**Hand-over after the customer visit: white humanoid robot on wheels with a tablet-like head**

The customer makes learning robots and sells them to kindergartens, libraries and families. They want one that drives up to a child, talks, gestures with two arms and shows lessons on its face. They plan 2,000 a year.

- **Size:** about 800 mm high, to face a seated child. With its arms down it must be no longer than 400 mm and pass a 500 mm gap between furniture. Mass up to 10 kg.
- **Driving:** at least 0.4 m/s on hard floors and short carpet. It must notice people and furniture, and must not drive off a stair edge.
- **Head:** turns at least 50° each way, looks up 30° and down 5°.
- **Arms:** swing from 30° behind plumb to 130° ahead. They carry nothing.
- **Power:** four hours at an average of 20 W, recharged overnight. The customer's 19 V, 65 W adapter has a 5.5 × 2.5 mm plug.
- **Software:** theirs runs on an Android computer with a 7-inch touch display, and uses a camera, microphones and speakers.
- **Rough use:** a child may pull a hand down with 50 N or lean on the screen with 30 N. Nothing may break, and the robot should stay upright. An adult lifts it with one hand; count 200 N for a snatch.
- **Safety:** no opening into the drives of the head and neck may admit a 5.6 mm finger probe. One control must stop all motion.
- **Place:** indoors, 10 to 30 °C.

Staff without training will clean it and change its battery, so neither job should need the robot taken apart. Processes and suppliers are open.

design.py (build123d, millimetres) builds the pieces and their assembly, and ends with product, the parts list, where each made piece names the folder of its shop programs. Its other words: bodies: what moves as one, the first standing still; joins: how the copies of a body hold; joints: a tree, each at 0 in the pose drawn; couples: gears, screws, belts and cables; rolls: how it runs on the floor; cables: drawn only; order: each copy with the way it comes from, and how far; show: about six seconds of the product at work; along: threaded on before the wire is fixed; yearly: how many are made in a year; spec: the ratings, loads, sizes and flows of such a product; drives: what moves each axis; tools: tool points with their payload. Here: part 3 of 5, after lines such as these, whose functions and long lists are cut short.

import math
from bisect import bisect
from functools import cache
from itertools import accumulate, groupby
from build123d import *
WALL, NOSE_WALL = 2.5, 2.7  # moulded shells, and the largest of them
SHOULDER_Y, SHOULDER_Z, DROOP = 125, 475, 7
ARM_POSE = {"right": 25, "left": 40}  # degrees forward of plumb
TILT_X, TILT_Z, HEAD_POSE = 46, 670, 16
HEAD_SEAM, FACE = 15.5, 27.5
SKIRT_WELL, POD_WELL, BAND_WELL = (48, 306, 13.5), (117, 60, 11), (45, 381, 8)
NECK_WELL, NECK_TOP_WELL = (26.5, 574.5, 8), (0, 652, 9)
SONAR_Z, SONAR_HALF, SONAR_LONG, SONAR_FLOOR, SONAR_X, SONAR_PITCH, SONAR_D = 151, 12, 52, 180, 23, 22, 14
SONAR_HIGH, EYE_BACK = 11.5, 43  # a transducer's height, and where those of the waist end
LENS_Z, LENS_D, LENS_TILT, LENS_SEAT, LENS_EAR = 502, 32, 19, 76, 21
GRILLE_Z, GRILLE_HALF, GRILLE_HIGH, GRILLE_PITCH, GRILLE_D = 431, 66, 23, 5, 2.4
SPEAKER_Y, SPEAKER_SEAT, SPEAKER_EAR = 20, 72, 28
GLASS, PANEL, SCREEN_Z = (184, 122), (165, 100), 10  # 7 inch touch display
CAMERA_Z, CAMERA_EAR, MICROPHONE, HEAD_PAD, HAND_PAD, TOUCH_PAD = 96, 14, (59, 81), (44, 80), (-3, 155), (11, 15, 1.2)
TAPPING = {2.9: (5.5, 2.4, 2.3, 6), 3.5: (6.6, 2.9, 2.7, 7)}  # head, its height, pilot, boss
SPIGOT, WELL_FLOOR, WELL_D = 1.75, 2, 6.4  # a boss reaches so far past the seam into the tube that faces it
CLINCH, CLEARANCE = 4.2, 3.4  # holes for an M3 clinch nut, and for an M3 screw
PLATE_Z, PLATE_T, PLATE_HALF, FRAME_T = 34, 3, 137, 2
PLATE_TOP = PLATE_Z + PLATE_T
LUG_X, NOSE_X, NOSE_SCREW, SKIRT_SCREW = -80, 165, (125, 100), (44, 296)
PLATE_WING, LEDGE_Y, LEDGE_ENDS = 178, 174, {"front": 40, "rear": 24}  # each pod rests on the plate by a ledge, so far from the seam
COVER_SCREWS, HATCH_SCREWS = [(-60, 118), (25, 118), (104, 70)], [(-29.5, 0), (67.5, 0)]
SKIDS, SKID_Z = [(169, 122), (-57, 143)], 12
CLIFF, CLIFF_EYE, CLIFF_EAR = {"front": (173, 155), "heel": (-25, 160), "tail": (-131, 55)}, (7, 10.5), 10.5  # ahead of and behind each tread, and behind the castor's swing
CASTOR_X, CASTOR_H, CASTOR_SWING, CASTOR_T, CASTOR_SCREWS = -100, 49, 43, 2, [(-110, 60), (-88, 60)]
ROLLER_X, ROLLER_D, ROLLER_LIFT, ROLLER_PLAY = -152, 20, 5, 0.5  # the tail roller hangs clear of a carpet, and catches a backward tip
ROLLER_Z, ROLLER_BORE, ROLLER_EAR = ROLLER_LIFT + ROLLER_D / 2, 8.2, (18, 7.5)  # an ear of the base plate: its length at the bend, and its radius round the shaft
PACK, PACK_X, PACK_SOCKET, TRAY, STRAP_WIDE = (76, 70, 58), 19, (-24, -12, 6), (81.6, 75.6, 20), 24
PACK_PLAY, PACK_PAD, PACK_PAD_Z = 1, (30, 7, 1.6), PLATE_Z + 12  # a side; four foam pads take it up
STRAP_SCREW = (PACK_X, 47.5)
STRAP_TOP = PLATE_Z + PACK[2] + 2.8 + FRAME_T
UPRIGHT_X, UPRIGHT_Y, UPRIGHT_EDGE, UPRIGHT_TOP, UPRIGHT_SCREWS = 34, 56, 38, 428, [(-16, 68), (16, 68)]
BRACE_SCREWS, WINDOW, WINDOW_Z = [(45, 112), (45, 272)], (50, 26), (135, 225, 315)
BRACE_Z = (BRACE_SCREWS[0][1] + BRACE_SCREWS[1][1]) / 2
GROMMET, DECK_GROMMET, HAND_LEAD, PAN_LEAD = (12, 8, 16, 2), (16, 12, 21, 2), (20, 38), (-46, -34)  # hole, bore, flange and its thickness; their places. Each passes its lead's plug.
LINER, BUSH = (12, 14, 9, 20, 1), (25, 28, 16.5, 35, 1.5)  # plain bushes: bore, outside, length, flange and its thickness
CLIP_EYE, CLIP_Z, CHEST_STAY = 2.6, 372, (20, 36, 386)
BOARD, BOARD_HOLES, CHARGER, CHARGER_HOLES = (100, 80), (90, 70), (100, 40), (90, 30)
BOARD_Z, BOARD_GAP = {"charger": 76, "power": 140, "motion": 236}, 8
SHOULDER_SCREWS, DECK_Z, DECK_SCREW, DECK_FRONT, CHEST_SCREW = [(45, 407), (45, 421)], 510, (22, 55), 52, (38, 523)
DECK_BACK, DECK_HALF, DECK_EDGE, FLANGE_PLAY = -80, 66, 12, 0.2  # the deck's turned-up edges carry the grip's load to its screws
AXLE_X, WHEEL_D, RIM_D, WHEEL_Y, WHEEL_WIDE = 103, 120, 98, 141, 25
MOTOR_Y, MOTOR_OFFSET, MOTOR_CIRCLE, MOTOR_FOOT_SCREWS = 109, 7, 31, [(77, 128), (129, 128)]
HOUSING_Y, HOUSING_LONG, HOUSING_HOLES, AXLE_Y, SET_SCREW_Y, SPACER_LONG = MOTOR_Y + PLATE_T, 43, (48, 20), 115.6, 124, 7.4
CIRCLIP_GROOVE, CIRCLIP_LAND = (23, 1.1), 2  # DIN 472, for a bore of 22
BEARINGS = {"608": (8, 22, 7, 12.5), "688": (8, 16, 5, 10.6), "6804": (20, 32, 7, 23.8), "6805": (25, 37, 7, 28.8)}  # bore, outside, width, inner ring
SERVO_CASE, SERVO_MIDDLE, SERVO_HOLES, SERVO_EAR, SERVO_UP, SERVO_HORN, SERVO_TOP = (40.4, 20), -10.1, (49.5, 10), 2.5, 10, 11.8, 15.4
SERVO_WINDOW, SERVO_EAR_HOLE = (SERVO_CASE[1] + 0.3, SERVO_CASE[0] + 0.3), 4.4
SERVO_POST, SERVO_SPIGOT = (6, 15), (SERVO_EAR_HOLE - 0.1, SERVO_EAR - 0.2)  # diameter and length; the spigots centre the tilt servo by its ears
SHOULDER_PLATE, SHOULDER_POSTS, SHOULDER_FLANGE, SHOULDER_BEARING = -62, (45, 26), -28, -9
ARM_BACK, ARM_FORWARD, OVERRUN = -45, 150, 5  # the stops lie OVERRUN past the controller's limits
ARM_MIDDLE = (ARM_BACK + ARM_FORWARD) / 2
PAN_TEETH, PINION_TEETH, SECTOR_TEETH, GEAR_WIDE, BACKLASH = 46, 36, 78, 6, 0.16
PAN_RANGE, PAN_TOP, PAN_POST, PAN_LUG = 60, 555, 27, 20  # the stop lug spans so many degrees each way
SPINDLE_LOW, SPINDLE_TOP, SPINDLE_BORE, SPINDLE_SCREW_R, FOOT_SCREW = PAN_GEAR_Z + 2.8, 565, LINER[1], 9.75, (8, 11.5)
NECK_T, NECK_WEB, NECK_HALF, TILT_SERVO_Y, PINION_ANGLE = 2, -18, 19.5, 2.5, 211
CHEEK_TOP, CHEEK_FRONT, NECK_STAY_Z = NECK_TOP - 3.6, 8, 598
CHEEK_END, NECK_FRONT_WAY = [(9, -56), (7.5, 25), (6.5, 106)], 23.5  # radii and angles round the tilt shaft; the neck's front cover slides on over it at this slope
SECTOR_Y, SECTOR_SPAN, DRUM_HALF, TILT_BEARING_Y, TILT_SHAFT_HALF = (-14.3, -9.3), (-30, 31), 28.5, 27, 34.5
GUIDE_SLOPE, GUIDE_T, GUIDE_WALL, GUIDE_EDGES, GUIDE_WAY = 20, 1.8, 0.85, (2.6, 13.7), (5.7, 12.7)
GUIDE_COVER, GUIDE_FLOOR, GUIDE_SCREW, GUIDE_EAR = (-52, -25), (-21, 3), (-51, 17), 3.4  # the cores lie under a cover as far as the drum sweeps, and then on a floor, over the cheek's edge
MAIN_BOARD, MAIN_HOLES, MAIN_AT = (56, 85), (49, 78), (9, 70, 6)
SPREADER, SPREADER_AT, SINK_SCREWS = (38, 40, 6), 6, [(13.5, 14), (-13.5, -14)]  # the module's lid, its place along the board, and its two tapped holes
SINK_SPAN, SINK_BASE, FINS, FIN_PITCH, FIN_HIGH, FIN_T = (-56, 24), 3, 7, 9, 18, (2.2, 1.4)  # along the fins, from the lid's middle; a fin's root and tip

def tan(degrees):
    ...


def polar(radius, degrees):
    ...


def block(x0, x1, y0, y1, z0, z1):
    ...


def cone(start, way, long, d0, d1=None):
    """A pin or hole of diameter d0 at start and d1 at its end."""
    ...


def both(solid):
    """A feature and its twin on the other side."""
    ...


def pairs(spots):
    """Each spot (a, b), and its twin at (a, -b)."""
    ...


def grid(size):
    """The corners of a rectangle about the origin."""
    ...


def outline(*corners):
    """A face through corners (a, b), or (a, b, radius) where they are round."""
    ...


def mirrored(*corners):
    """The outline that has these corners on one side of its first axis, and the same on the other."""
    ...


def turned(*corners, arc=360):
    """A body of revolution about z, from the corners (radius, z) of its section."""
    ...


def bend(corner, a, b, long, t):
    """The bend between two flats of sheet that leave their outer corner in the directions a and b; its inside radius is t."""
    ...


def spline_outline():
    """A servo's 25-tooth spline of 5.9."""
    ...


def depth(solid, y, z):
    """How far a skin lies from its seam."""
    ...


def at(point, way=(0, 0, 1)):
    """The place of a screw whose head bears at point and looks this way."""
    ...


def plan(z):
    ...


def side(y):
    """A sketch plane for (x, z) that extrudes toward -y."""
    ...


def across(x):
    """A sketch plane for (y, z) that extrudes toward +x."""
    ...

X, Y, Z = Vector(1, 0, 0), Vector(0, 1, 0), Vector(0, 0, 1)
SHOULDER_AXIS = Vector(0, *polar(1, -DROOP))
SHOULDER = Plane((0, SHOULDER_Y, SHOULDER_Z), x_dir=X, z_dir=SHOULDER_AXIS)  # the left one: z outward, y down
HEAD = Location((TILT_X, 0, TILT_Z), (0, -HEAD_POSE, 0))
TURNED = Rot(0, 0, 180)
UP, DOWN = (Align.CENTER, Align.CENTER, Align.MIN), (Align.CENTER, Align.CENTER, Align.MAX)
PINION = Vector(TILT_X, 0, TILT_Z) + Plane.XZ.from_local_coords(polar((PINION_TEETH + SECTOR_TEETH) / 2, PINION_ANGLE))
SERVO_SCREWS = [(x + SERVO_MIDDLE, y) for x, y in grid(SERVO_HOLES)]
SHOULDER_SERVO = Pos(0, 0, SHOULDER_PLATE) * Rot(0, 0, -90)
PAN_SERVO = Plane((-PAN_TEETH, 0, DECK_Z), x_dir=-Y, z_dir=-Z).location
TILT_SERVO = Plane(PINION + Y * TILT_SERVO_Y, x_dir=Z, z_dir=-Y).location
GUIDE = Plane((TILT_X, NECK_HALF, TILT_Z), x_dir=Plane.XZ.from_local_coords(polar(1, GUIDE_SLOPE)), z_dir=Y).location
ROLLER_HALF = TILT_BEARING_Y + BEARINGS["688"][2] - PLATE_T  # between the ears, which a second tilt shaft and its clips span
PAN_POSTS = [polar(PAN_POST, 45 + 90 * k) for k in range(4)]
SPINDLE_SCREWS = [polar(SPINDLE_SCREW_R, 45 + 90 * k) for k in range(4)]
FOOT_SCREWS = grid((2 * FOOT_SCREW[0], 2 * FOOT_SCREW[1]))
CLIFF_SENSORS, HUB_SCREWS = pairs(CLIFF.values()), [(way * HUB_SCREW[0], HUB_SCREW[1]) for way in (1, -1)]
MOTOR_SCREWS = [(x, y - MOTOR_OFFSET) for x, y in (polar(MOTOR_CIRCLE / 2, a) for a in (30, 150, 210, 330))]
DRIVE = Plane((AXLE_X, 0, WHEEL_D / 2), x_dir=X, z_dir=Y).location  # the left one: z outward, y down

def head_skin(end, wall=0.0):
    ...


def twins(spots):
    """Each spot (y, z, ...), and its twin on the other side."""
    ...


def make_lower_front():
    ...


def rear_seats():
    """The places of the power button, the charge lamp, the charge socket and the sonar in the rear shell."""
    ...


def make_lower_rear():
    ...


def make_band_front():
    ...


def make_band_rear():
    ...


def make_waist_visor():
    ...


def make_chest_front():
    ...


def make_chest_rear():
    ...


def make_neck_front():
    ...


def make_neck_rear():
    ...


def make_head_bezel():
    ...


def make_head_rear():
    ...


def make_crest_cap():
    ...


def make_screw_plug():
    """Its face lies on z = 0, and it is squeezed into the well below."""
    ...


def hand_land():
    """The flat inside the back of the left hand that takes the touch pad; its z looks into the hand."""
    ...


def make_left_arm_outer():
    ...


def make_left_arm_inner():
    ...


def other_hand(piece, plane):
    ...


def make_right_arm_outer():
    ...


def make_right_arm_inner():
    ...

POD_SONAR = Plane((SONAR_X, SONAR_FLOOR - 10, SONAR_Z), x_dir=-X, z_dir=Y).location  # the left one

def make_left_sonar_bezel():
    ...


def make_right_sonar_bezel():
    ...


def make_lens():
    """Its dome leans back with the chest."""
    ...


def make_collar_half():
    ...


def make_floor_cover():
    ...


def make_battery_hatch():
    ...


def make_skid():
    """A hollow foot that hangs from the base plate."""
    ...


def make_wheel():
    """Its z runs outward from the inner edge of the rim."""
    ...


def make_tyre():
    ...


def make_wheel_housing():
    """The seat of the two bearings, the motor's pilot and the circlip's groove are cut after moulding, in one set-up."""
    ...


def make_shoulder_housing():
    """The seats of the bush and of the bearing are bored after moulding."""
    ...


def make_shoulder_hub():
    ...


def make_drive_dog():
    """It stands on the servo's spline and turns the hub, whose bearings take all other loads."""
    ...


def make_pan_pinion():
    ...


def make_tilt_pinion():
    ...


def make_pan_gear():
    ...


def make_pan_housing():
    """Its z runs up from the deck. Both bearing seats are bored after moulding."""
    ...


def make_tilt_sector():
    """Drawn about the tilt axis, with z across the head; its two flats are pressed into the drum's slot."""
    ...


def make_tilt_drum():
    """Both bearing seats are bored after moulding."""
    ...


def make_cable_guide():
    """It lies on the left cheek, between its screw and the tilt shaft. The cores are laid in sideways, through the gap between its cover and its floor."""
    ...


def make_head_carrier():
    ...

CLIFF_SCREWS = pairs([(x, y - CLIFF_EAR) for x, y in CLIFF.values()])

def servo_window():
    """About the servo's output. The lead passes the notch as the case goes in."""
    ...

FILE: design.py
def make_base_plate():
    t, lug, horn, (ear, ear_r) = PLATE_T, POD_WELL[0], ROLLER_HALF + 2 * PLATE_T, ROLLER_EAR
    (nose, nose_y), (tail, tail_y) = ((x, y - CLIFF_EYE[1] / 2 - 0.3) for x, y in (CLIFF["front"], CLIFF["tail"]))  # a sensor's eye lies against the end of its finger
    with BuildPart() as part:
        with BuildSketch(plan(PLATE_Z)):
            add(mirrored((122, 98, 8), (122, 108, 2), (nose + 5, 108, 5), (nose + 5, nose_y, 2), (nose - 7, nose_y, 2), (nose - 7, PLATE_HALF, 2), (44, PLATE_HALF, 3), (44, PLATE_WING, 3), (0, PLATE_WING + 2.5),
                         (-31, PLATE_WING, 15), (LUG_X + 2 * t, 151, 10), (LUG_X + 2 * t, 82, 3), (-120, 72, 5), (-120, tail_y, 2), (tail - 14, tail_y, 6), (ROLLER_X, horn + 4, 3), (ROLLER_X, horn), (CASTOR_X, horn)))
            with Locations((CASTOR_X, 0)):
                Circle(CASTOR_SWING, mode=Mode.SUBTRACT)
            with Locations((PACK_X, 0)):
                RectangleRounded(TRAY[0] + 1, TRAY[1] + 1, 1.5, mode=Mode.SUBTRACT)
            with Locations(*pairs([CLIFF["heel"]])):
                RectangleRounded(CLIFF_EYE[0] + 1, CLIFF_EYE[1] + 1, 1, mode=Mode.SUBTRACT)
            with Locations(*pairs([*UPRIGHT_SCREWS, *MOTOR_FOOT_SCREWS, *CASTOR_SCREWS, *SKIDS, *COVER_SCREWS, STRAP_SCREW]), *HATCH_SCREWS, *CLIFF_SCREWS):
                Circle(1.5, mode=Mode.SUBTRACT)
        extrude(amount=t)
        add(both(bend((LUG_X, lug, PLATE_Z), X, Z, 24, t)))
        with BuildSketch(across(LUG_X)):
            add([outline((y - 12, PLATE_Z + 2 * t), (y + 12, PLATE_Z + 2 * t), (y + 12, POD_WELL[1] + 9, 5), (y - 12, POD_WELL[1] + 9, 5)) for y in (lug, -lug)])
            with Locations(*twins([POD_WELL[:2]])):
                Circle(1.5, mode=Mode.SUBTRACT)
        extrude(amount=t)
        add(both(bend((ROLLER_X + ear / 2, ROLLER_HALF, PLATE_TOP), Y, -Z, ear, t)))  # the roller's ears
        for level in (ROLLER_HALF + t, -ROLLER_HALF):
            with BuildSketch(side(level)):
                with BuildLine():
                    arc = CenterArc((ROLLER_X, ROLLER_Z), ear_r, 155, 180)
                    Polyline(arc @ 1, (ROLLER_X + ear, PLATE_Z - 2 * t), (ROLLER_X + ear, PLATE_Z - t), (ROLLER_X, PLATE_Z - t), arc @ 0)
                make_face()
                with Locations((ROLLER_X, ROLLER_Z)):
                    Circle(ROLLER_BORE / 2, mode=Mode.SUBTRACT)
            extrude(amount=t)
    return part.part


@cache
def make_left_motor_bracket():
    t, axle, (y, z) = PLATE_T, WHEEL_D / 2, NOSE_SCREW
    with BuildPart() as part:
        with BuildSketch(side(HOUSING_Y)):
            add(outline((AXLE_X - 34, PLATE_TOP + 2 * t), (AXLE_X + 34, PLATE_TOP + 2 * t), (AXLE_X + 34, 62, 6), (NOSE_X - 2 * t - 4, z - 14), (NOSE_X - 2 * t, z - 9), (NOSE_X - 2 * t, z + 9),
                        (140, z + 9, 6), (112, 86, 6), (AXLE_X - 34, 86, 6)))
            with Locations((AXLE_X, axle)):
                Circle(6.1, mode=Mode.SUBTRACT)
                with GridLocations(*HOUSING_HOLES, 2, 2):
                    Circle(1.5, mode=Mode.SUBTRACT)
        extrude(amount=t)
        with Locations(DRIVE * Pos(0, 0, HOUSING_Y)):
            with Locations(*MOTOR_SCREWS):
                CounterSinkHole(1.7, 3.45, t, 90)
        add([bend((AXLE_X, MOTOR_Y, PLATE_TOP), Y, Z, 68, t), bend((NOSE_X, MOTOR_Y, z), Y, -X, 18, t)])
        with BuildSketch(plan(PLATE_TOP)):
            add(outline((AXLE_X - 34, MOTOR_Y + 2 * t), (AXLE_X + 34, MOTOR_Y + 2 * t), (AXLE_X + 34, PLATE_HALF, 4), (AXLE_X - 34, PLATE_HALF, 4)))
            with Locations(*MOTOR_FOOT_SCREWS):
                Circle(CLEARANCE / 2, mode=Mode.SUBTRACT)
        extrude(amount=t)
        with BuildSketch(across(NOSE_X - t)):
            add(outline((MOTOR_Y + 2 * t, z - 9), (y + 8, z - 9, 4), (y + 8, z + 9, 4), (MOTOR_Y + 2 * t, z + 9)))
            with Locations((y, z)):
                Circle(2, mode=Mode.SUBTRACT)
        extrude(amount=t)
    return part.part


def make_right_motor_bracket():
    return other_hand(make_left_motor_bracket(), Plane.XZ)


def hat(x0, x1, half, top, foot, t, screws):
    """A bridge across the base plate: half its width, its top, and how far its feet reach."""
    x, long = (x0 + x1) / 2, x1 - x0
    with BuildPart() as part:
        add(block(x0, x1, 2 * t - half, half - 2 * t, top - t, top))
        for piece in (bend((x, half, top), -Y, -Z, long, t), block(x0, x1, half - t, half, PLATE_TOP + 2 * t, top - 2 * t), bend((x, half - t, PLATE_TOP), Y, Z, long, t)):
            add(both(piece))
        with BuildSketch(plan(PLATE_TOP)):
            add([outline((x0, way * (half + t)), (x1, way * (half + t)), (x1, way * foot, 3), (x0, way * foot, 3)) for way in (1, -1)])
            with Locations(*pairs(screws)):
                Circle(CLEARANCE / 2, mode=Mode.SUBTRACT)
        extrude(amount=t)
    return part.part


def make_castor_bracket():
    with BuildPart() as part:
        add(hat(CASTOR_X - 18, CASTOR_X + 20, CASTOR_SWING + 1 + CASTOR_T, CASTOR_H + CASTOR_T, 68, CASTOR_T, CASTOR_SCREWS))
        with Locations((CASTOR_X, 0, CASTOR_H)):
            Cylinder(4.2, 10, mode=Mode.SUBTRACT)
    return part.part


def make_battery_strap():
    with BuildPart() as part:
        add(hat(PACK_X - STRAP_WIDE / 2, PACK_X + STRAP_WIDE / 2, TRAY[1] / 2 + 0.5 + FRAME_T, STRAP_TOP, 53, FRAME_T, [STRAP_SCREW]))
    return part.part


BOARD_SCREWS = [(y, level + z) for name, level in BOARD_Z.items() for y, z in grid(CHARGER_HOLES if name == "charger" else BOARD_HOLES)]
UPRIGHT_NUTS = {1: [BAND_WELL[:2], *SHOULDER_SCREWS, *BRACE_SCREWS], -1: [BAND_WELL[:2], *SHOULDER_SCREWS, SKIRT_WELL[:2], *(s for s in BOARD_SCREWS if s[0] > 0)]}  # front and rear flange


@cache
def make_left_upright():
    t, low = FRAME_T, PLATE_TOP + 10
    with BuildPart() as part:
        with BuildSketch(side(UPRIGHT_Y)):
            add(outline((-24, PLATE_TOP + 2 * t), (24, PLATE_TOP + 2 * t), (24, low - 3), (UPRIGHT_X - 2 * t, low), (UPRIGHT_X - 2 * t, UPRIGHT_TOP), (2 * t - UPRIGHT_X, UPRIGHT_TOP), (2 * t - UPRIGHT_X, low), (-24, low - 3)))
            with Locations(*[(0, z) for z in WINDOW_Z]):  # the motor's lead passes through the middle one
                SlotOverall(*WINDOW, rotation=90, mode=Mode.SUBTRACT)
        extrude(amount=t)
        add(bend((0, UPRIGHT_Y - t, PLATE_TOP), Y, Z, 48, t))
        with BuildSketch(plan(PLATE_TOP)):
            add(outline((-24, UPRIGHT_Y + t), (24, UPRIGHT_Y + t), (24, UPRIGHT_Y + 20, 3), (-24, UPRIGHT_Y + 20, 3)))
            with Locations(*UPRIGHT_SCREWS):
                Circle(CLEARANCE / 2, mode=Mode.SUBTRACT)
        extrude(amount=t)
        for way, x, hole in ((1, UPRIGHT_X - t, 4), (-1, -UPRIGHT_X, 7.5)):
            add(bend((way * UPRIGHT_X, UPRIGHT_Y, (low + UPRIGHT_TOP) / 2), X * -way, -Y, UPRIGHT_TOP - low, t))
            with BuildSketch(across(x)):
                add(outline((UPRIGHT_Y - 2 * t, low), (UPRIGHT_Y - 2 * t, UPRIGHT_TOP), (UPRIGHT_EDGE, UPRIGHT_TOP, 3), (UPRIGHT_EDGE, low, 3)))
                with Locations(*UPRIGHT_NUTS[way]):
                    Circle(CLINCH / 2, mode=Mode.SUBTRACT)
                with Locations(SKIRT_SCREW):  # ahead for the screw, behind for its driver
                    Circle(hole / 2, mode=Mode.SUBTRACT)
            extrude(amount=t)
    return part.part


def make_right_upright():
    return other_hand(make_left_upright(), Plane.XZ)


def make_cross_brace():
    """It ties the uprights together."""
    (y, low), (_, high) = BRACE_SCREWS
    with BuildPart() as part:
        with BuildSketch(across(UPRIGHT_X)):
            with Locations((0, BRACE_Z)):
                RectangleRounded(2 * y + 14, high - low + 16, 4)
                SlotOverall(*WINDOW, mode=Mode.SUBTRACT)  # for the leads of the motors
            with Locations(*twins(BRACE_SCREWS)):
                Circle(1.7, mode=Mode.SUBTRACT)
        extrude(amount=FRAME_T)
    return part.part

def make_shoulder_plate():
    t, half = FRAME_T, UPRIGHT_X + FLANGE_PLAY + FRAME_T
    face = SHOULDER.offset(SHOULDER_PLATE)
    spot = lambda down, inward=0.0: face.from_local_coords((0, down, -inward))
    corner = (face.origin.Z - DECK_Z) / SHOULDER_AXIS.Y
    back = 2 * t / tan(45 - DROOP / 2)
    top, low, foot = corner + 10, 50, face.to_local_coords(Vector(0, UPRIGHT_Y, UPRIGHT_TOP)).Y  # the web's tongue stands on the upright
    with BuildPart() as part:
        with BuildSketch(face):
            add(outline((-28, corner + back), (28, corner + back), (28, top - 3), (half - 2 * t, top), (half - 2 * t, low), (28, low + 1), (26, foot, 1), (-26, foot, 1), (-28, low + 1),
                        (2 * t - half, low), (2 * t - half, top), (-28, top - 3)))
            add(servo_window(), mode=Mode.SUBTRACT)
            with Locations(*[(y, -x) for x, y in SERVO_SCREWS]):
                Circle(CLINCH / 2, mode=Mode.SUBTRACT)
            with GridLocations(*SHOULDER_POSTS, 2, 2):
                Circle(1.6, mode=Mode.SUBTRACT)
            with Locations(*twins([HAND_LEAD])):
                Circle(GROMMET[0] / 2, mode=Mode.SUBTRACT)
        extrude(amount=-t)
        add(bend(spot(corner), face.y_dir, -Y, 56, t))
        with BuildSketch(plan(DECK_Z - t)):
            add(outline((-28, spot(corner).Y - back), (28, spot(corner).Y - back), (28, DECK_SCREW[1] - 7, 3), (-28, DECK_SCREW[1] - 7, 3)))
            with Locations(DECK_SCREW, (-DECK_SCREW[0], DECK_SCREW[1])):
                Circle(CLINCH / 2, mode=Mode.SUBTRACT)
        extrude(amount=t)
        a, b, c = (tuple(spot(*s))[1:] for s in ((top, 2 * t), (low, 2 * t), (top, 20)))
        for way, x in ((1, half - t), (-1, -half)):
            add(bend(spot((top + low) / 2) + X * (way * half), X * -way, -face.z_dir, low - top, t))
            with BuildSketch(across(x)):
                add(outline(a, b, (51, b[1] - 5), (51, 400, 3), (UPRIGHT_EDGE, 400, 3), (UPRIGHT_EDGE, b[1] + 6), (*c, 3)))
                with Locations(*SHOULDER_SCREWS):
                    Circle(1.7, mode=Mode.SUBTRACT)
            extrude(amount=t)
    return part.part


def make_neck_deck():
    t, (y, z), stop = FRAME_T, CHEST_SCREW, PAN_RANGE + OVERRUN + PAN_LUG
    with BuildPart() as part:
        with BuildSketch(plan(DECK_Z)):
            add(mirrored((DECK_FRONT - 2 * t, y + 7), (DECK_FRONT - 2 * t - 4, y + 7), (34, DECK_HALF - 2 * t - 3), (30, DECK_HALF - 2 * t), (DECK_BACK + 8, DECK_HALF - 2 * t), (DECK_BACK, DECK_HALF - 12, 4)))
            Circle(15.5, mode=Mode.SUBTRACT)
            with BuildSketch(mode=Mode.PRIVATE) as notch:  # the pan gear's lug swings here
                Circle(21.2)
                add(mirrored((30, 30), polar(30, stop), polar(3, stop)), mode=Mode.INTERSECT)
            add(notch.sketch, mode=Mode.SUBTRACT)
            add(Pos(-PAN_TEETH, 0) * servo_window(), mode=Mode.SUBTRACT)
            with Locations(*[(y - PAN_TEETH, -x) for x, y in SERVO_SCREWS]):
                Circle(CLINCH / 2, mode=Mode.SUBTRACT)
            with Locations(*PAN_POSTS):
                Circle(1.6, mode=Mode.SUBTRACT)
            with GridLocations(2 * DECK_SCREW[0], 2 * DECK_SCREW[1], 2, 2):
                Circle(1.7, mode=Mode.SUBTRACT)
            with Locations(PAN_LEAD):
                Circle(DECK_GROMMET[0] / 2, mode=Mode.SUBTRACT)
        extrude(amount=t)
        add(both(bend(((30 + DECK_BACK + 8) / 2, DECK_HALF, DECK_Z), -Y, Z, 30 - DECK_BACK - 8, t)))
        for level in (DECK_HALF, t - DECK_HALF):
            with BuildSketch(side(level)):
                add(outline((30, DECK_Z + 2 * t), (30, DECK_Z + DECK_EDGE, 3), (DECK_BACK + 8, DECK_Z + DECK_EDGE, 3), (DECK_BACK + 8, DECK_Z + 2 * t)))
            extrude(amount=t)
        add(bend((DECK_FRONT, 0, DECK_Z), -X, Z, 2 * y + 14, t))
        with BuildSketch(across(DECK_FRONT - t)):
            add(outline((-y - 7, DECK_Z + 2 * t), (y + 7, DECK_Z + 2 * t), (y + 7, z + 6, 3), (-y - 7, z + 6, 3)))
            with Locations(*twins([CHEST_SCREW])):
                Circle(2, mode=Mode.SUBTRACT)
        extrude(amount=t)
    return part.part


TILT_SERVO_SCREWS = [(TILT_SERVO * Pos(x, y, 0)).position for x, y in SERVO_SCREWS]
GUIDE_TAP = (GUIDE * Pos(*GUIDE_SCREW)).position


def make_neck_bracket():
    """A channel whose cheeks stand on the spindle with a foot each, and carry the tilt shaft."""
    t, flat, low, high, top = NECK_T, NECK_HALF - 2 * NECK_T, SPINDLE_TOP + 10, 620, CHEEK_TOP
    foot, knee = FOOT_SCREW[0] + 4.5, SPINDLE_TOP + 2 * NECK_T
    pivot = [Vector(TILT_X, TILT_Z) + Vector(polar(*spot)) for spot in CHEEK_END]
    with BuildPart() as part:
        with BuildSketch(across(NECK_WEB)):
            half = [(flat, low), (flat, high), (6, high + 3, 2), (6, NECK_TOP_WELL[1] + 6, 3)]
            add(outline(*half, *[(-c[0], *c[1:]) for c in half[::-1]]))
            with Locations(NECK_TOP_WELL[:2]):
                Circle(CLINCH / 2, mode=Mode.SUBTRACT)
        extrude(amount=t)
        add(both(bend((0, NECK_HALF, SPINDLE_TOP), -Y, Z, 2 * foot, t)))
        with BuildSketch(plan(SPINDLE_TOP)):
            add([outline((-foot, way * flat), (foot, way * flat), (foot, way * (SPINDLE_BORE / 2 + 0.4), 2), (-foot, way * (SPINDLE_BORE / 2 + 0.4), 2)) for way in (1, -1)])
            with Locations(*FOOT_SCREWS):
                Circle(1.65, mode=Mode.SUBTRACT)
        extrude(amount=t)
        for way, y in ((1, NECK_HALF), (-1, t - NECK_HALF)):
            add(bend((NECK_WEB, way * NECK_HALF, (low + high) / 2), X, Y * -way, high - low, t))
            with BuildSketch(side(y)):
                with BuildLine():
                    Polyline(pivot[2], (22, top), (-12, top), (-13, high + 4), (NECK_WEB + 2 * t, high), (NECK_WEB + 2 * t, low), (-foot, knee + 2), (-foot, knee), (foot, knee), (foot, knee + 2),
                             (CHEEK_FRONT, knee + 9), (CHEEK_FRONT, 637), pivot[0])
                    ThreePointArc(*pivot)
                make_face()
                with Locations((TILT_X, TILT_Z)):
                    Circle(4.01, mode=Mode.SUBTRACT)
                if way > 0:
                    with Locations(*[(s.X, s.Z) for s in TILT_SERVO_SCREWS]):
                        Circle(1.6, mode=Mode.SUBTRACT)
                    with Locations((GUIDE_TAP.X, GUIDE_TAP.Z)):
                        Circle(1.5, mode=Mode.SUBTRACT)
            extrude(amount=t)
    return part.part


# ---- The heat sink: a length of extruded aluminium ----

def sink_corners():
    """Of its section, whose base lies on the first axis."""
    (root, tip), corners = (t / 2 for t in FIN_T), []
    for k in range(FINS):
        x = (k - (FINS - 1) / 2) * FIN_PITCH
        corners += [(x - root, SINK_BASE, 0.5), (x - tip, SINK_BASE + FIN_HIGH, 0.6), (x + tip, SINK_BASE + FIN_HIGH, 0.6), (x + root, SINK_BASE, 0.5)]
    return [(corners[-1][0], 0, 0.5), *corners[-2:0:-1], (corners[0][0], 0, 0.5)]


def make_heat_sink():
    """It is screwed to the module's lid on thermal paste, with its fins upright."""
    with BuildPart() as part:
        with BuildSketch(side(SINK_SPAN[1])):
            add(outline(*sink_corners()))
        extrude(amount=SINK_SPAN[1] - SINK_SPAN[0])
        with Locations(*[(*s, SINK_BASE) for s in SINK_SCREWS]):
            Hole(CLEARANCE / 2)
    return part.part


# ---- Turned pieces ----

AXLE_NECK = HOUSING_Y + HOUSING_LONG - 2 * BEARINGS["608"][2] - SPACER_LONG - AXLE_Y
AXLE_LONG, AXLE_FLAT, AXLE_BORE, AXLE_TAP = WHEEL_Y + WHEEL_WIDE - 0.4 - AXLE_Y, HOUSING_Y + HOUSING_LONG - 0.4 - AXLE_Y, 15, 9
AXLE_D, AXLE_HUB, AXLE_FLAT_Y, MOTOR_SHAFT = BEARINGS["608"][0], 14, 3, 6


def make_axle():
    hub, r, bore, floor = AXLE_HUB / 2, AXLE_D / 2, MOTOR_SHAFT / 2 + 0.01, AXLE_LONG - AXLE_TAP
    with BuildPart() as part:
        add(turned((bore + 0.3, 0), (hub - 0.4, 0), (hub, 0.4), (hub, AXLE_NECK - 1), (hub - 1, AXLE_NECK), (r, AXLE_NECK), (r, AXLE_LONG - 0.4), (r - 0.4, AXLE_LONG), (2, AXLE_LONG), (2, floor),
                   (1.65, floor), (1.65, floor - 2), (0, floor - 3), (0, AXLE_BORE + 1.8), (bore, AXLE_BORE), (bore, 0.3)))
        add(both(block(-5, 5, AXLE_FLAT_Y, 5, AXLE_FLAT, AXLE_LONG)), mode=Mode.SUBTRACT)
        add(cone((0, 0, SET_SCREW_Y - AXLE_Y), -Y, 8, 4), mode=Mode.SUBTRACT)
    return part.part


SPACER_D, SPACER_BORE, OUTER_SPACER = 10.5, 8.2, (21.6, 18)
PAN_SPACER, PAN_SPACER_LONG, PAN_SPACER_END = (32, 26), PAN_TOP - DECK_Z - FRAME_T - 0.5 - 2 * BEARINGS["6805"][2], (28.5, 1)


def make_spacer(long=SPACER_LONG):
    with BuildPart() as part:
        Cylinder(SPACER_D / 2, long, align=UP)
        Hole(SPACER_BORE / 2)
    return part.part


def make_guide_spacer():
    """It keeps the cable guide's eye on the left cheek."""
    return make_spacer(SPACER_LONG - GUIDE_T)


ROLLER_LONG, ROLLER_END_D, ROLLER_TAPER = 2 * (ROLLER_HALF - ROLLER_PLAY), 14, 18  # its ends are tapered, and ride over a rug's edge in a turn


def make_tail_roller():
    with BuildPart() as part:
        Cylinder(ROLLER_D / 2, ROLLER_LONG)
        chamfer(part.edges().filter_by(GeomType.CIRCLE), ROLLER_TAPER, (ROLLER_D - ROLLER_END_D) / 2, reference=part.faces().filter_by(GeomType.CYLINDER)[0])
        Hole(ROLLER_BORE / 2)
    return part.part


def make_outer_spacer():
    """Between the outer rings of an axle's bearings, so that their balls carry no press force."""
    with BuildPart() as part:
        Cylinder(OUTER_SPACER[0] / 2, SPACER_LONG, align=UP)
        Hole(OUTER_SPACER[1] / 2)
    return part.part


def make_pan_spacer():
    """Between the inner rings of the pan's bearings, for the same reason. Its ends touch nothing else."""
    (r, bore), (end, step), long = (d / 2 for d in PAN_SPACER), (PAN_SPACER_END[0] / 2, PAN_SPACER_END[1]), PAN_SPACER_LONG
    with BuildPart() as part:
        add(turned((bore, 0), (end, 0), (end, step), (r, step), (r, long - step), (end, long - step), (end, long), (bore, long)))
    return part.part


def make_servo_post():
    """It is tapped M3 through, and its spigot stands in an ear of the tilt servo."""
    (r, long), (neck, top) = (SERVO_POST[0] / 2, SERVO_POST[1]), (SERVO_SPIGOT[0] / 2, SERVO_POST[1] + SERVO_SPIGOT[1])
    with BuildPart() as part:
        add(turned((1.5, 0), (r - 0.2, 0), (r, 0.2), (r, long), (neck, long), (neck, top - 0.3), (neck - 0.3, top), (1.5, top)))
    return part.part


TILT_SHAFT_D, TILT_CLIP_Y = 7.99, TILT_BEARING_Y + BEARINGS["688"][2] + 0.15
CLIP_GROOVE = (7, 0.95)  # DIN 6799


def make_tilt_shaft():
    r, ends = CLIP_GROOVE[0] / 2, (TILT_CLIP_Y, TILT_CLIP_Y + CLIP_GROOVE[1])
    with BuildPart() as part:
        Cylinder(TILT_SHAFT_D / 2, 2 * TILT_SHAFT_HALF)
        chamfer(part.edges().filter_by(GeomType.CIRCLE), 0.4)
        add([turned((r, way * ends[0]), (5, way * ends[0]), (5, way * ends[1]), (r, way * ends[1])) for way in (1, -1)], mode=Mode.SUBTRACT)
    return part.part


SPINDLE_LONG, SPINDLE_SEAT, SPINDLE_TAP = SPINDLE_TOP - SPINDLE_LOW, PAN_TOP - SPINDLE_LOW, 7
SPINDLE_D, SPINDLE_FLANGE, SPINDLE_STEP = BEARINGS["6805"][0] + 0.01, 35, (28.5, 0.8)  # the seat is k6; the step bears on the inner ring alone


def make_pan_spindle():
    r, seat, step, flange, under = SPINDLE_BORE / 2, SPINDLE_D / 2, SPINDLE_STEP[0] / 2, SPINDLE_FLANGE / 2, SPINDLE_SEAT + SPINDLE_STEP[1]
    with BuildPart() as part:
        add(turned((r + 0.5, 0), (seat - 0.5, 0), (seat, 0.5), (seat, SPINDLE_SEAT), (step, SPINDLE_SEAT), (step, under), (flange, under), (flange, SPINDLE_LONG - 0.4), (flange - 0.4, SPINDLE_LONG),
                   (r + 0.5, SPINDLE_LONG), (r, SPINDLE_LONG - 0.5), (r, 0.5)))
        hole = turned((0, 0), (1.5, 0), (1.5, SPINDLE_TAP), (1.25, SPINDLE_TAP), (1.25, SPINDLE_TAP + 1.2), (0, SPINDLE_TAP + 1.95))
        add([at((*s, z), way) * hole for spots, z, way in ((SPINDLE_SCREWS, 0, Z), (FOOT_SCREWS, SPINDLE_LONG, -Z)) for s in spots], mode=Mode.SUBTRACT)
    return part.part


# ---- Circuit boards, bare ----

LIGHT_BOARD, LIGHT_PLUG = (52, 34), (19, 11.5)
# The middle of each plug on its board
CHARGER_PLUGS = {"socket": (41, 0), "lamp": (33, 13), "charge link": (-28, -11)}
POWER_PLUGS = {"battery": (-28, -33), "charge link": (11, -33), "button": (5, 27), "power link": (-25, 33), "signal link": (25, 33)}
MOTION_PLUGS = {"power link": (-25, -33), "signal link": (25, -33), "tilt": (-19, 33), "pan": (19, 33), "light": (-15, 23.5), "waist sonar": (15, 23.5), "rear sonar": (-3, -20),
                **{f"{name} {plug}": (way * u, v) for name, way in (("left", -1), ("right", 1))
                   for plug, (u, v) in {"head": (6.5, 33), "shoulder": (31.5, 33), "speaker": (5, 23.5), "hand": (37, 23.5), "sonar": (44.5, 13), "cliff": (44.5, 0), "motor": (44.5, -17)}.items()}}


def bare_board(size, screws):
    with BuildPart() as part:
        with BuildSketch():
            Rectangle(*size)
            with Locations(*screws):
                Circle(1.6, mode=Mode.SUBTRACT)
        extrude(amount=1.6)
    return part.part


def make_charger_board():
    return bare_board(CHARGER, grid(CHARGER_HOLES))


def make_power_board():
    return bare_board(BOARD, grid(BOARD_HOLES))


def make_motion_board():
    return bare_board(BOARD, grid(BOARD_HOLES))


def make_light_board():
    return bare_board(LIGHT_BOARD, [(LENS_EAR, 0), (-LENS_EAR, 0)])


# ---- Bought parts ----

def pan_head(d, head, high, long, tip):
    """A screw with a pan head and a cross recess; tip is the length and the end diameter of its point."""
    with BuildPart() as part:
        add(turned((0, -long), (tip[1] / 2, -long), (d / 2, tip[0] - long), (d / 2, 0), (head / 2, 0), (head / 2, high, high * 0.52), (0, high)))
        with Locations((0, 0, high)):
            for turn in (0, 90):
                Box(d * 0.92, d * 0.22, high, rotation=(0, 0, turn), mode=Mode.SUBTRACT)
    return part.part


def make_machine_screw(d, long):
    """ISO 7045."""
    return pan_head(d, *{3: (5.6, 2.4), 4: (8, 3.1)}[d], long, (0.12 * d, 0.76 * d))


def make_tapping_screw(d, long):
    return pan_head(d, *TAPPING[d][:2], long, (0.8 * d, 0.2 * d))


def make_servo_screw():
    """M3 x 8 with a captive washer, which bears on z = 0."""
    with BuildPart() as part:
        with Locations((0, 0, 0.5)):
            add(make_machine_screw(3, 8))
        Cylinder(3.5, 0.5, align=UP)
    return part.part


def make_motor_screw():
    """ISO 10642 M3 x 6."""
    with BuildPart() as part:
        add(turned((0, -6), (1.15, -6), (1.5, -5.64), (1.5, -1.86), (3.36, 0), (0, 0)))
        with BuildSketch():
            RegularPolygon(1, 6, major_radius=False)
        extrude(amount=-1.1, mode=Mode.SUBTRACT)
    return part.part


def make_set_screw():
    """ISO 4026 M4 x 4."""
    with BuildPart() as part:
        add(turned((0, -4), (1.25, -4), (2, -3.25), (2, 0), (0, 0)))
        with BuildSketch():
            RegularPolygon(1, 6, major_radius=False)
        extrude(amount=-1.5, mode=Mode.SUBTRACT)
    return part.part


def make_washer(bore, outer, thick):
    with BuildPart() as part:
        Cylinder(outer / 2, thick, align=UP)
        Hole(bore / 2)
    return part.part


def make_nut(d, flats, high):
    with BuildPart() as part:
        with BuildSketch():
            RegularPolygon(flats / 2, 6, major_radius=False)
            Circle(d / 2, mode=Mode.SUBTRACT)
        extrude(amount=high)
    return part.part


def make_clinch_nut():
    with BuildPart() as part:
        add(turned((1.5, -0.9), (CLINCH / 2, -0.9), (CLINCH / 2, 0), (3.15, 0), (3.15, 1.5), (1.5, 1.5)))
    return part.part


def make_lock_nut():
    """ISO 7040 M8."""
    with BuildPart() as part:
        add(make_nut(8, 13, 6.8))
        Cylinder(6.2, 9.2, align=UP)
        Hole(4)
    return part.part


def make_board_standoff():
    with BuildPart() as part:
        with BuildSketch():
            RegularPolygon(2.75, 6, major_radius=False)
        extrude(amount=BOARD_GAP)
        Cylinder(1.5, 6, align=DOWN)
        with Locations((0, 0, BOARD_GAP)):
            Hole(1.5, 6)
    return part.part


def make_shaft_clip():
    """DIN 6799, for a groove of 7."""
    with BuildPart() as part:
        with BuildSketch():
            Circle(7)
            Circle(3.5, mode=Mode.SUBTRACT)
            add(outline((0, 2.95), (2.5, 2.95), (8, 4.5), (8, -4.5), (2.5, -2.95), (0, -2.95)), mode=Mode.SUBTRACT)
        extrude(amount=0.9)
    return part.part


def make_circlip():
    """DIN 472 22 x 1, as it sits in its groove."""
    r = CIRCLIP_GROOVE[0] / 2
    with BuildPart() as part:
        with BuildSketch():
            Circle(r)
            with Locations((0, -0.5)):
                Circle(r - 2, mode=Mode.SUBTRACT)
            with Locations((4.3, -8.3), (-4.3, -8.3)):
                Circle(2)
                Circle(1, mode=Mode.SUBTRACT)
            Rectangle(5.1, 2 * r, align=(Align.CENTER, Align.MAX), mode=Mode.SUBTRACT)
        extrude(amount=1)
    return part.part


def make_grommet(size):
    """The panel reaches down from z = 0."""
    (hole, bore, flange), lip = (d / 2 for d in size[:3]), size[3]
    low = -FRAME_T - lip
    with BuildPart() as part:
        add(turned((bore, lip, 0.4), (flange, lip, 0.8), (flange, 0, 0.8), (hole, 0), (hole, -FRAME_T), (flange, -FRAME_T, 0.8), (flange, low, 0.8), (bore, low, 0.4)))
    return part.part


def make_edge_guard():
    """A channel round the edge of a window; the panel reaches down from z = 0."""
    with BuildPart() as part:
        for low, high, grow in ((-FRAME_T - 1, -FRAME_T, 5), (-FRAME_T, 0, 0), (0, 1, 5)):
            with BuildSketch(plan(low)):
                SlotOverall(WINDOW[0] + grow, WINDOW[1] + grow)
                SlotOverall(WINDOW[0] - 2, WINDOW[1] - 2, mode=Mode.SUBTRACT)
            extrude(amount=high - low)
    return part.part


def make_cable_clip():
    """It sticks on z = 0, and the cable runs along x."""
    with BuildPart() as part:
        Box(8, 12, 0.8, align=UP)
        with BuildSketch(across(-2.5)):
            add(outline((-2.6, 0.8), (-2.6, 5.2, 2.4), (2.4, 5.2, 2), (2.4, 2.2), (1.8, 2.2), (1.8, 4.4, 1.5), (-1.8, 4.4, 1.6), (-1.8, 0.8)))
        extrude(amount=5)
    return part.part


def make_plain_bush(bore, outer, long, flange, thick):
    """Its flange lies on z = 0."""
    with BuildPart() as part:
        Cylinder(flange / 2, thick, align=UP)
        Cylinder(outer / 2, long - thick, align=DOWN)
        Hole(bore / 2)
    return part.part


def make_inner_ring(size):
    bore, _, wide, ring = BEARINGS[size]
    return make_washer(bore, ring, wide)


def make_outer_ring(size):
    """With the balls and the two shields."""
    bore, outer, wide, ring = BEARINGS[size]
    r, land, gap = outer / 2, (outer - ring + bore) / 2, ring / 2 + 0.1
    with BuildPart() as part:
        add(turned((land, 0), (r, 0), (r, wide), (land, wide), (land, wide - 0.3), (gap, wide - 0.3), (gap, 0.3), (land, 0.3)))
    return part.part


def make_gear_motor():
    with BuildPart() as part:
        with Locations((0, -MOTOR_OFFSET, 0)):
            Cylinder(18.5, 24, align=DOWN)
            Cylinder(17.25, 54.8, align=DOWN)
            Cylinder(16.25, 58.9, align=DOWN)  # the encoder's board
            Cylinder(7, 67.8, align=DOWN)
            with Locations((0, -11, -58.9)):
                Box(15, 6, 7, align=DOWN)  # its plug
            with PolarLocations(MOTOR_CIRCLE / 2, 6, 30):
                Hole(1.5, 4.5)
        Cylinder(6, 6, align=UP)
        Cylinder(3.03, 12, mode=Mode.SUBTRACT)
    return part.part


def make_motor_shaft():
    with BuildPart() as part:
        add(turned((0, -5.9), (3, -5.9), (3, 20.5), (2.5, 21), (0, 21)))
        add(block(-3, 3, -4, -2.5, 9, 21), mode=Mode.SUBTRACT)
    return part.part


def make_servo_case(deep):
    """Its ears lie on z = 0, and the case hangs so deep below them."""
    with BuildPart() as part:
        with BuildSketch(plan(-deep)):
            with Locations((SERVO_MIDDLE, 0)):
                RectangleRounded(*SERVO_CASE, 1)
        extrude(amount=deep + SERVO_UP)
        with BuildSketch():
            with Locations((SERVO_MIDDLE, 0)):
                RectangleRounded(54.5, SERVO_CASE[1], 1.6)
            with Locations(*SERVO_SCREWS):
                Circle(SERVO_EAR_HOLE / 2, mode=Mode.SUBTRACT)
        extrude(amount=SERVO_EAR)
        with Locations((0, 0, SERVO_UP)):
            Cylinder(6.5, 1.6, align=UP)
        with Locations((0, 0, SERVO_UP + 1.6)):
            Hole(3, 2)
    return part.part


def make_servo_output():
    with BuildPart() as part:
        add(cone((0, 0, SERVO_UP - 0.4), Z, SERVO_HORN - SERVO_UP + 0.4, 5.9))
        with BuildSketch(plan(SERVO_HORN)):
            add(spline_outline())
        extrude(amount=SERVO_TOP - SERVO_HORN)
        with Locations((0, 0, SERVO_TOP)):
            Hole(1.5, 5.3)
    return part.part


CASTOR_TRAIL, CASTOR_AXLE = 16, 20 - CASTOR_H


def make_castor_mount():
    with BuildPart() as part:
        add(turned((0, -21), (3.5, -21), (3.5, -3), (4, -3), (4, 14), (3, 15), (0, 15)))
        with BuildSketch():
            RegularPolygon(6.4, 6, major_radius=False)
        extrude(amount=-3)
    return part.part


def make_castor_hood():
    with BuildPart() as part:
        with BuildSketch(Plane.XZ):
            with Locations((CASTOR_TRAIL, CASTOR_AXLE)):
                Circle(23)
                Rectangle(120, 120, rotation=35, align=(Align.CENTER, Align.MAX), mode=Mode.SUBTRACT)
        extrude(amount=19.5, both=True)
        fillet(part.edges().filter_by(GeomType.CIRCLE), 1.5)
        add([cone((0, 0, -3.2), -Z, 20, 17), cone((CASTOR_TRAIL, -7, CASTOR_AXLE), Y, 14, 24)])
        add(both(cone((CASTOR_TRAIL, 7, CASTOR_AXLE), Y, 13, 42)), mode=Mode.SUBTRACT)
        add(cone((CASTOR_TRAIL, -16, CASTOR_AXLE), Y, 32, 6))
        Cylinder(3.6, 42.4, mode=Mode.SUBTRACT)
    return part.part


def make_castor_wheel():
    with BuildPart() as part:
        add(turned((3.1, 7.3), (20, 7.3, 2.5), (20, 20, 2.5), (14.4, 20), (14.4, 18.5), (4.8, 18.5), (4.8, 20), (0, 20), (0, 16.1), (3.1, 16.1)))
    return part.part


def make_button_body():
    with BuildPart() as part:
        add(turned((0, -30), (10, -30), (10, -16), (11, -16), (11, 0), (12.5, 0), (12.5, 1.4), (11.7, 2.2), (8.6, 2.2), (8.6, -3.4), (0, -3.4)))
        with Locations((0, 0, -30)):
            with GridLocations(5.5, 0, 3, 1):
                Box(0.5, 2.8, 7, align=DOWN)
    return part.part


def make_button():
    with BuildPart() as part:
        add(turned((0, -0.3), (8.5, -0.3), (8.5, 2.5, 0.25), (4.5, 2.5), (3.5, 2), (0, 2)))
    return part.part


def make_charge_socket():
    with BuildPart() as part:
        add(turned((0, -14), (6, -14), (6, 0), (6.9, 0), (6.9, 1.5), (6.4, 2), (3.15, 2), (3.15, -8), (1.25, -8), (1.25, 1), (0, 1)))
        with Locations((0, 0, -14)):
            with GridLocations(0, 4, 1, 3):
                Box(2.2, 0.4, 4.5, align=DOWN)
    return part.part


def make_charge_lamp():
    with BuildPart() as part:
        add(turned((0, 0), (1.9, 0), (1.9, 1), (1.5, 1), (1.5, 5.16, 1.45), (0, 5.16)))
        with GridLocations(2.5, 0, 2, 1):
            Box(0.5, 0.5, 4, align=DOWN)
    return part.part


def make_battery():
    with BuildPart() as part:
        Box(*PACK, align=UP)
        fillet(part.edges().filter_by(Axis.Y), 8)
        with Locations((*PACK_SOCKET[:2], PACK[2])):
            Box(9, 13, PACK_SOCKET[2], align=UP)  # its keyed socket
    return part.part


def make_pad(long, wide, thick):
    with BuildPart() as part:
        Box(long, wide, thick, align=UP)
    return part.part


def make_transducer():
    with BuildPart() as part:
        Cylinder(SONAR_D / 2, SONAR_HIGH, align=UP)
        with Locations((0, 0, SONAR_HIGH)):
            Hole(SONAR_D / 2 - 1.2, 0.8)
    return part.part


def make_sonar(size, screws, plug, eyes=()):
    """A range sensor's board, whose front is z = 0, with the transducers that stand on it."""
    transducers = [Pos(x, 0) * make_transducer() for x in eyes]
    with BuildPart() as part:
        with BuildSketch():
            RectangleRounded(*size, 2)
            with Locations(*screws):
                Circle(1.6, mode=Mode.SUBTRACT)
        extrude(amount=-1.6)
        for transducer in transducers:
            add(transducer)
        with Locations((plug, 0, -1.6)):
            Box(6, 10, 5, align=DOWN)  # its plug
    return part.part


def make_cliff_sensor():
    """Its board lies on z = 0 and its eyes look down."""
    with BuildPart() as part:
        with BuildSketch():
            add(outline((-5, 7, 1), (-5, -CLIFF_EAR - 3.5, 1), (5, -CLIFF_EAR - 3.5, 1), (5, 7, 1)))
            with Locations((0, -CLIFF_EAR)):
                Circle(1.6, mode=Mode.SUBTRACT)
        extrude(amount=1.6)
        Box(*CLIFF_EYE, 7, align=DOWN)
        with Locations((0, 0, 1.6)):
            Box(8, 4.5, 6, align=UP)  # its plug
    return part.part


def make_speaker():
    """Its front lies on z = 0."""
    with BuildPart() as part:
        with BuildSketch():
            RectangleRounded(36, 44, 4)
        extrude(amount=-20)
        with BuildSketch():
            SlotCenterToCenter(2 * SPEAKER_EAR, 9, rotation=90)
            with GridLocations(0, 2 * SPEAKER_EAR, 1, 2):
                Circle(1.6, mode=Mode.SUBTRACT)
        extrude(amount=-2)
        Cone(6, 15, 3.5, align=DOWN, mode=Mode.SUBTRACT)
    return part.part


def make_display():
    """The back of its cover glass lies on z = 0."""
    with BuildPart() as part:
        with BuildSketch():
            RectangleRounded(*GLASS, 10)
        extrude(amount=1.3)
        Box(*PANEL, 5.5, align=DOWN)
    return part.part


MAIN_PLUGS = {"trunk": ((10, -26), (18, 5)), "camera": ((10, 34), (18, 5)), "sensors": ((-10, 34), (18, 5)), "display": ((24, -10), (5, 20)), "antenna": ((24, 18), (4, 4))}


def make_main_board():
    with BuildPart() as part:
        add(bare_board(MAIN_BOARD, grid(MAIN_HOLES)))
        with Locations((0, SPREADER_AT, 1.6)):
            Box(*SPREADER, align=UP)  # the processor's heat spreader
            with Locations(*[(*s, SPREADER[2]) for s in SINK_SCREWS]):
                Hole(1.5, SPREADER[2] - 0.5)
        for (x, y), size in MAIN_PLUGS.values():
            with Locations((x, y, 1.6)):
                Box(*size, 5, align=UP)
    return part.part


def make_camera():
    """The front of its board lies on z = 0."""
    with BuildPart() as part:
        with BuildSketch():
            RectangleRounded(2 * CAMERA_EAR + 7, 13, 2)
            with GridLocations(2 * CAMERA_EAR, 0, 2, 1):
                Circle(1.6, mode=Mode.SUBTRACT)
        extrude(amount=-1)
        Box(10, 10, 5, align=UP)
        add(turned((0, 5), (4, 5), (4, 11.6), (2.5, 11.6), (2, 11), (0, 11)))
    return part.part


def make_microphone():
    with BuildPart() as part:
        Cylinder(3, 2.7, align=UP)
    return part.part


# ---- Places ----

HERE = Location()
DRIVES = [DRIVE, Plane((AXLE_X, 0, WHEEL_D / 2), x_dir=-X, z_dir=-Y).location]  # left, right
SHOULDERS = [SHOULDER.location, TURNED * SHOULDER.location]
ARMS = [SHOULDERS[0] * Rot(0, 0, -ARM_POSE["left"]), SHOULDERS[1] * Rot(0, 0, ARM_POSE["right"])]
HUBS = [ARMS[0] * Rot(0, 0, ARM_MIDDLE), ARMS[1] * Rot(0, 0, -ARM_MIDDLE)]
HANDS = list(zip(ARMS, (1, -1)))
SERVOS = [*(s * SHOULDER_SERVO for s in SHOULDERS), PAN_SERVO]
OUTPUTS = [*(h * Pos(0, 0, SHOULDER_PLATE) for h in HUBS), PAN_SERVO]
POD_SONARS = [POD_SONAR, Plane((SONAR_X, 10 - SONAR_FLOOR, SONAR_Z), x_dir=X, z_dir=-Y).location, TURNED * rear_seats()[3].location * Rot(0, 0, 180)]  # left, right, and the same module in the rear shell
CASTOR = Location((CASTOR_X, 0, CASTOR_H), (0, 0, 180))
BUTTON, LAMP, SOCKET = (TURNED * seat.location for seat in rear_seats()[:3])
BOARDS = {name: Plane((-UPRIGHT_X - BOARD_GAP, 0, z), x_dir=-Y, z_dir=-X).location for name, z in BOARD_Z.items()}
LENS = across(LENS_SEAT).location * Pos(0, LENS_Z)
SPEAKERS = [across(SPEAKER_SEAT).location * Pos(y, GRILLE_Z) for y in (SPEAKER_Y, -SPEAKER_Y)]
FRONT, BACK = HEAD * Pos(HEAD_SEAM, 0, 0), HEAD * Pos(HEAD_SEAM, 0, 0) * TURNED
MAIN = HEAD * Plane(MAIN_AT, x_dir=-Y, z_dir=-X).location
SINK = MAIN * Pos(0, SPREADER_AT, 1.6 + SPREADER[2])
ROLLER_AXIS = [Plane((ROLLER_X, 0, ROLLER_Z), x_dir=-X, z_dir=Y * way).location for way in (1, -1)]
TILT_AXIS = [Plane((TILT_X, 0, TILT_Z), x_dir=X, z_dir=Y * way).location for way in (1, -1)]
WHEEL_BEARINGS = [d * Pos(0, 0, AXLE_Y + AXLE_NECK + k * (BEARINGS["608"][2] + SPACER_LONG)) for d in DRIVES for k in (0, 1)]
PAN_BEARINGS = [Pos(0, 0, z) for z in (DECK_Z + FRAME_T + 0.5, PAN_TOP - BEARINGS["6805"][2])]
GROMMETS = [s * Pos(x, y, SHOULDER_PLATE) for s, (x, y) in zip(SHOULDERS, twins([HAND_LEAD])[::-1])]
EDGE_GUARDS = [*(Plane((0, y, WINDOW_Z[1]), x_dir=Z, z_dir=-Y).location for y in (UPRIGHT_Y - FRAME_T, -UPRIGHT_Y)), across(UPRIGHT_X + FRAME_T).location * Pos(0, BRACE_Z)]
CLIPS = {**{name: Plane((x, way * (UPRIGHT_Y - FRAME_T), CLIP_Z), x_dir=Z, z_dir=Y * -way).location for name, x, way in (("left hand", -16, 1), ("tilt", 12, 1), ("right hand", -16, -1), ("trunk", 12, -1))},
         "neck": Plane((PINION.X, NECK_HALF, 617), x_dir=Z, z_dir=Y).location, "head": HEAD * Plane((0, NECK_HALF + 1.5, -46), x_dir=-Z, z_dir=X).location,
         **{f"{name} {where}": Plane((x, way * y, z), x_dir=Vector(along.X, way * along.Y, 0), z_dir=Vector(0, way * out.Y, out.Z)).location for name, way in (("left", 1), ("right", -1))
            for where, (x, y, z), along, out in (("upright", (0, UPRIGHT_Y, 92), X, Y), ("bracket", (139, HOUSING_Y, 92), X, Y), ("horn", (171.5, 131.5, PLATE_TOP), Y, Z))}}  # these keep the front cliff leads off the tyres
PADS = [*(a * Plane(*(Vector(way * v.X, v.Y, v.Z) for v in (hand_land().origin, hand_land().x_dir, hand_land().z_dir))).location for a, way in HANDS),
        FRONT * Plane((depth(head_skin("front", WALL), *HEAD_PAD), *HEAD_PAD), x_dir=Z, z_dir=-X).location]
WELL_SEAT = SPIGOT + WELL_FLOOR

if __name__ == "__main__":
    m3x4, m3x6, m3x8, m4x8, servo_screw, clinch_nut = make_machine_screw(3, 4), make_machine_screw(3, 6), make_machine_screw(3, 8), make_machine_screw(4, 8), make_servo_screw(), make_clinch_nut()
    st_small, st_large = make_tapping_screw(2.9, 9.5), make_tapping_screw(3.5, 13)
    inner, outer = ({size: make(size) for size in BEARINGS} for make in (make_inner_ring, make_outer_ring))

    lower_front, lower_rear, band_front, band_rear = make_lower_front(), make_lower_rear(), make_band_front(), make_band_rear()
    chest_front, chest_rear, neck_front, neck_rear = make_chest_front(), make_chest_rear(), make_neck_front(), make_neck_rear()
    head_bezel, head_rear, crest_cap, tilt_drum, head_carrier = make_head_bezel(), make_head_rear(), make_crest_cap(), make_tilt_drum(), make_head_carrier()
    left_arm_outer, left_arm_inner, right_arm_outer, right_arm_inner = make_left_arm_outer(), make_left_arm_inner(), make_right_arm_outer(), make_right_arm_inner()
    waist_visor, lens, collar_half, left_sonar_bezel, right_sonar_bezel = make_waist_visor(), make_lens(), make_collar_half(), make_left_sonar_bezel(), make_right_sonar_bezel()
    floor_cover, battery_hatch, skid, wheel, tyre, wheel_housing = make_floor_cover(), make_battery_hatch(), make_skid(), make_wheel(), make_tyre(), make_wheel_housing()
    shoulder_housing, shoulder_hub, drive_dog = make_shoulder_housing(), make_shoulder_hub(), make_drive_dog()
    cable_guide, guide_spacer, heat_sink, tail_roller, screw_plug = make_cable_guide(), make_guide_spacer(), make_heat_sink(), make_tail_roller(), make_screw_plug()
    outer_spacer, pan_spacer, servo_post, deck_grommet = make_outer_spacer(), make_pan_spacer(), make_servo_post(), make_grommet(DECK_GROMMET)
    pan_housing, pan_spindle, pan_gear, pan_pinion, tilt_pinion, tilt_sector = make_pan_housing(), make_pan_spindle(), make_pan_gear(), make_pan_pinion(), make_tilt_pinion(), make_tilt_sector()
    base_plate, castor_bracket, battery_strap, shoulder_plate, neck_deck, neck_bracket = make_base_plate(), make_castor_bracket(), make_battery_strap(), make_shoulder_plate(), make_neck_deck(), make_neck_bracket()
    left_motor_bracket, right_motor_bracket, left_upright, right_upright, cross_brace = make_left_motor_bracket(), make_right_motor_bracket(), make_left_upright(), make_right_upright(), make_cross_brace()
    axle, spacer, tilt_shaft = make_axle(), make_spacer(), make_tilt_shaft()
    charger_board, power_board, motion_board, light_board = make_charger_board(), make_power_board(), make_motion_board(), make_light_board()
    gear_motor, motor_shaft, motor_screw, set_screw, wheel_washer = make_gear_motor(), make_motor_shaft(), make_motor_screw(), make_set_screw(), make_washer(4.3, 12, 1)
    servo_case, low_servo_case, servo_output, shaft_clip = make_servo_case(26.7), make_servo_case(14.5), make_servo_output(), make_shaft_clip()
    castor_mount, castor_hood, castor_wheel, castor_nut, cliff_sensor = make_castor_mount(), make_castor_hood(), make_castor_wheel(), make_lock_nut(), make_cliff_sensor()
    button_body, button, button_nut, charge_socket, socket_nut, charge_lamp = make_button_body(), make_button(), make_nut(22, 25, 3), make_charge_socket(), make_nut(12, 14, 4.3), make_charge_lamp()
    pod_sonar = make_sonar((42, 28), [(0, 10), (0, -10)], SONAR_PITCH / 2, (SONAR_PITCH / 2, -SONAR_PITCH / 2))
    waist_sonar, waist_transducer = make_sonar((42, 20), [(10, 0), (-10, 0)], 0), make_transducer()
    battery, battery_foam, pack_pad, antenna, board_standoff = make_battery(), make_pad(STRAP_WIDE - 2, 60, 4), make_pad(*PACK_PAD), make_pad(9, 42, 0.6), make_board_standoff()
    grommet, edge_guard, cable_clip, cable_liner, shoulder_bush, circlip = make_grommet(GROMMET), make_edge_guard(), make_cable_clip(), make_plain_bush(*LINER), make_plain_bush(*BUSH), make_circlip()
    speaker, display, main_board, camera, microphone, touch_pad = make_speaker(), make_display(), make_main_board(), make_camera(), make_microphone(), make_pad(*TOUCH_PAD)

    assembly = Compound(children=[
        HERE * base_plate,  # Base plate-1
        HERE * castor_bracket,  # Castor bracket-1
        *[at((x, y, PLATE_TOP + CASTOR_T)) * m3x6 for x, y in pairs(CASTOR_SCREWS)],  # Castor bracket screw
        CASTOR * castor_mount,  # Castor mount-1
        CASTOR * castor_hood,  # Castor hood-1
        *[CASTOR * at((CASTOR_TRAIL, 0, CASTOR_AXLE), Y * way) * castor_wheel for way in (1, -1)],  # Castor wheel
        CASTOR * Pos(0, 0, CASTOR_T) * castor_nut,  # Castor nut-1
        ROLLER_AXIS[0] * tail_roller,  # Tail roller-1
        *[Pos(x, y, PLATE_Z) * skid for x, y in pairs(SKIDS)],  # Skid
        *[at((x, y, PLATE_Z - 3), -Z) * m3x8 for x, y in pairs(SKIDS)],  # Skid screw
        *[Pos(x, y, PLATE_TOP) * Rot(0, 0, 0 if y > 0 else 180) * cliff_sensor for x, y in CLIFF_SENSORS],  # Cliff sensor
        *[at((x, y, PLATE_TOP + 1.6)) * m3x6 for x, y in CLIFF_SCREWS],  # Cliff sensor screw
        HERE * battery_strap,  # Battery strap-1
        *[at((x, y, PLATE_TOP + FRAME_T)) * m3x6 for x, y in pairs([STRAP_SCREW])],  # Strap screw
        Pos(PACK_X, 0, STRAP_TOP - FRAME_T - 4) * battery_foam,  # Battery foam-1
        Pos(PACK_X, 0, PLATE_Z) * battery,  # Battery-1
        *[Plane((PACK_X + way.X * PACK[0] / 2, way.Y * PACK[1] / 2, PACK_PAD_Z), x_dir=Z.cross(way), z_dir=way).location * pack_pad for way in (X, Y, -X, -Y)],  # Pack pad
        HERE * battery_hatch,  # Battery hatch-1
        *[at((x, y, PLATE_Z - WELL_FLOOR), -Z) * m3x6 for x, y in HATCH_SCREWS],  # Hatch screw
        HERE * floor_cover,  # Floor cover-1
        *[at((x, y, PLATE_Z - WELL_FLOOR), -Z) * m3x6 for x, y in pairs(COVER_SCREWS)],  # Floor cover screw
        HERE * left_motor_bracket,  # Left motor bracket-1
        HERE * right_motor_bracket,  # Right motor bracket-1
        *[at((x, way * y, PLATE_TOP + PLATE_T)) * m3x8 for way in (1, -1) for x, y in MOTOR_FOOT_SCREWS],  # Motor bracket screw with thread lock
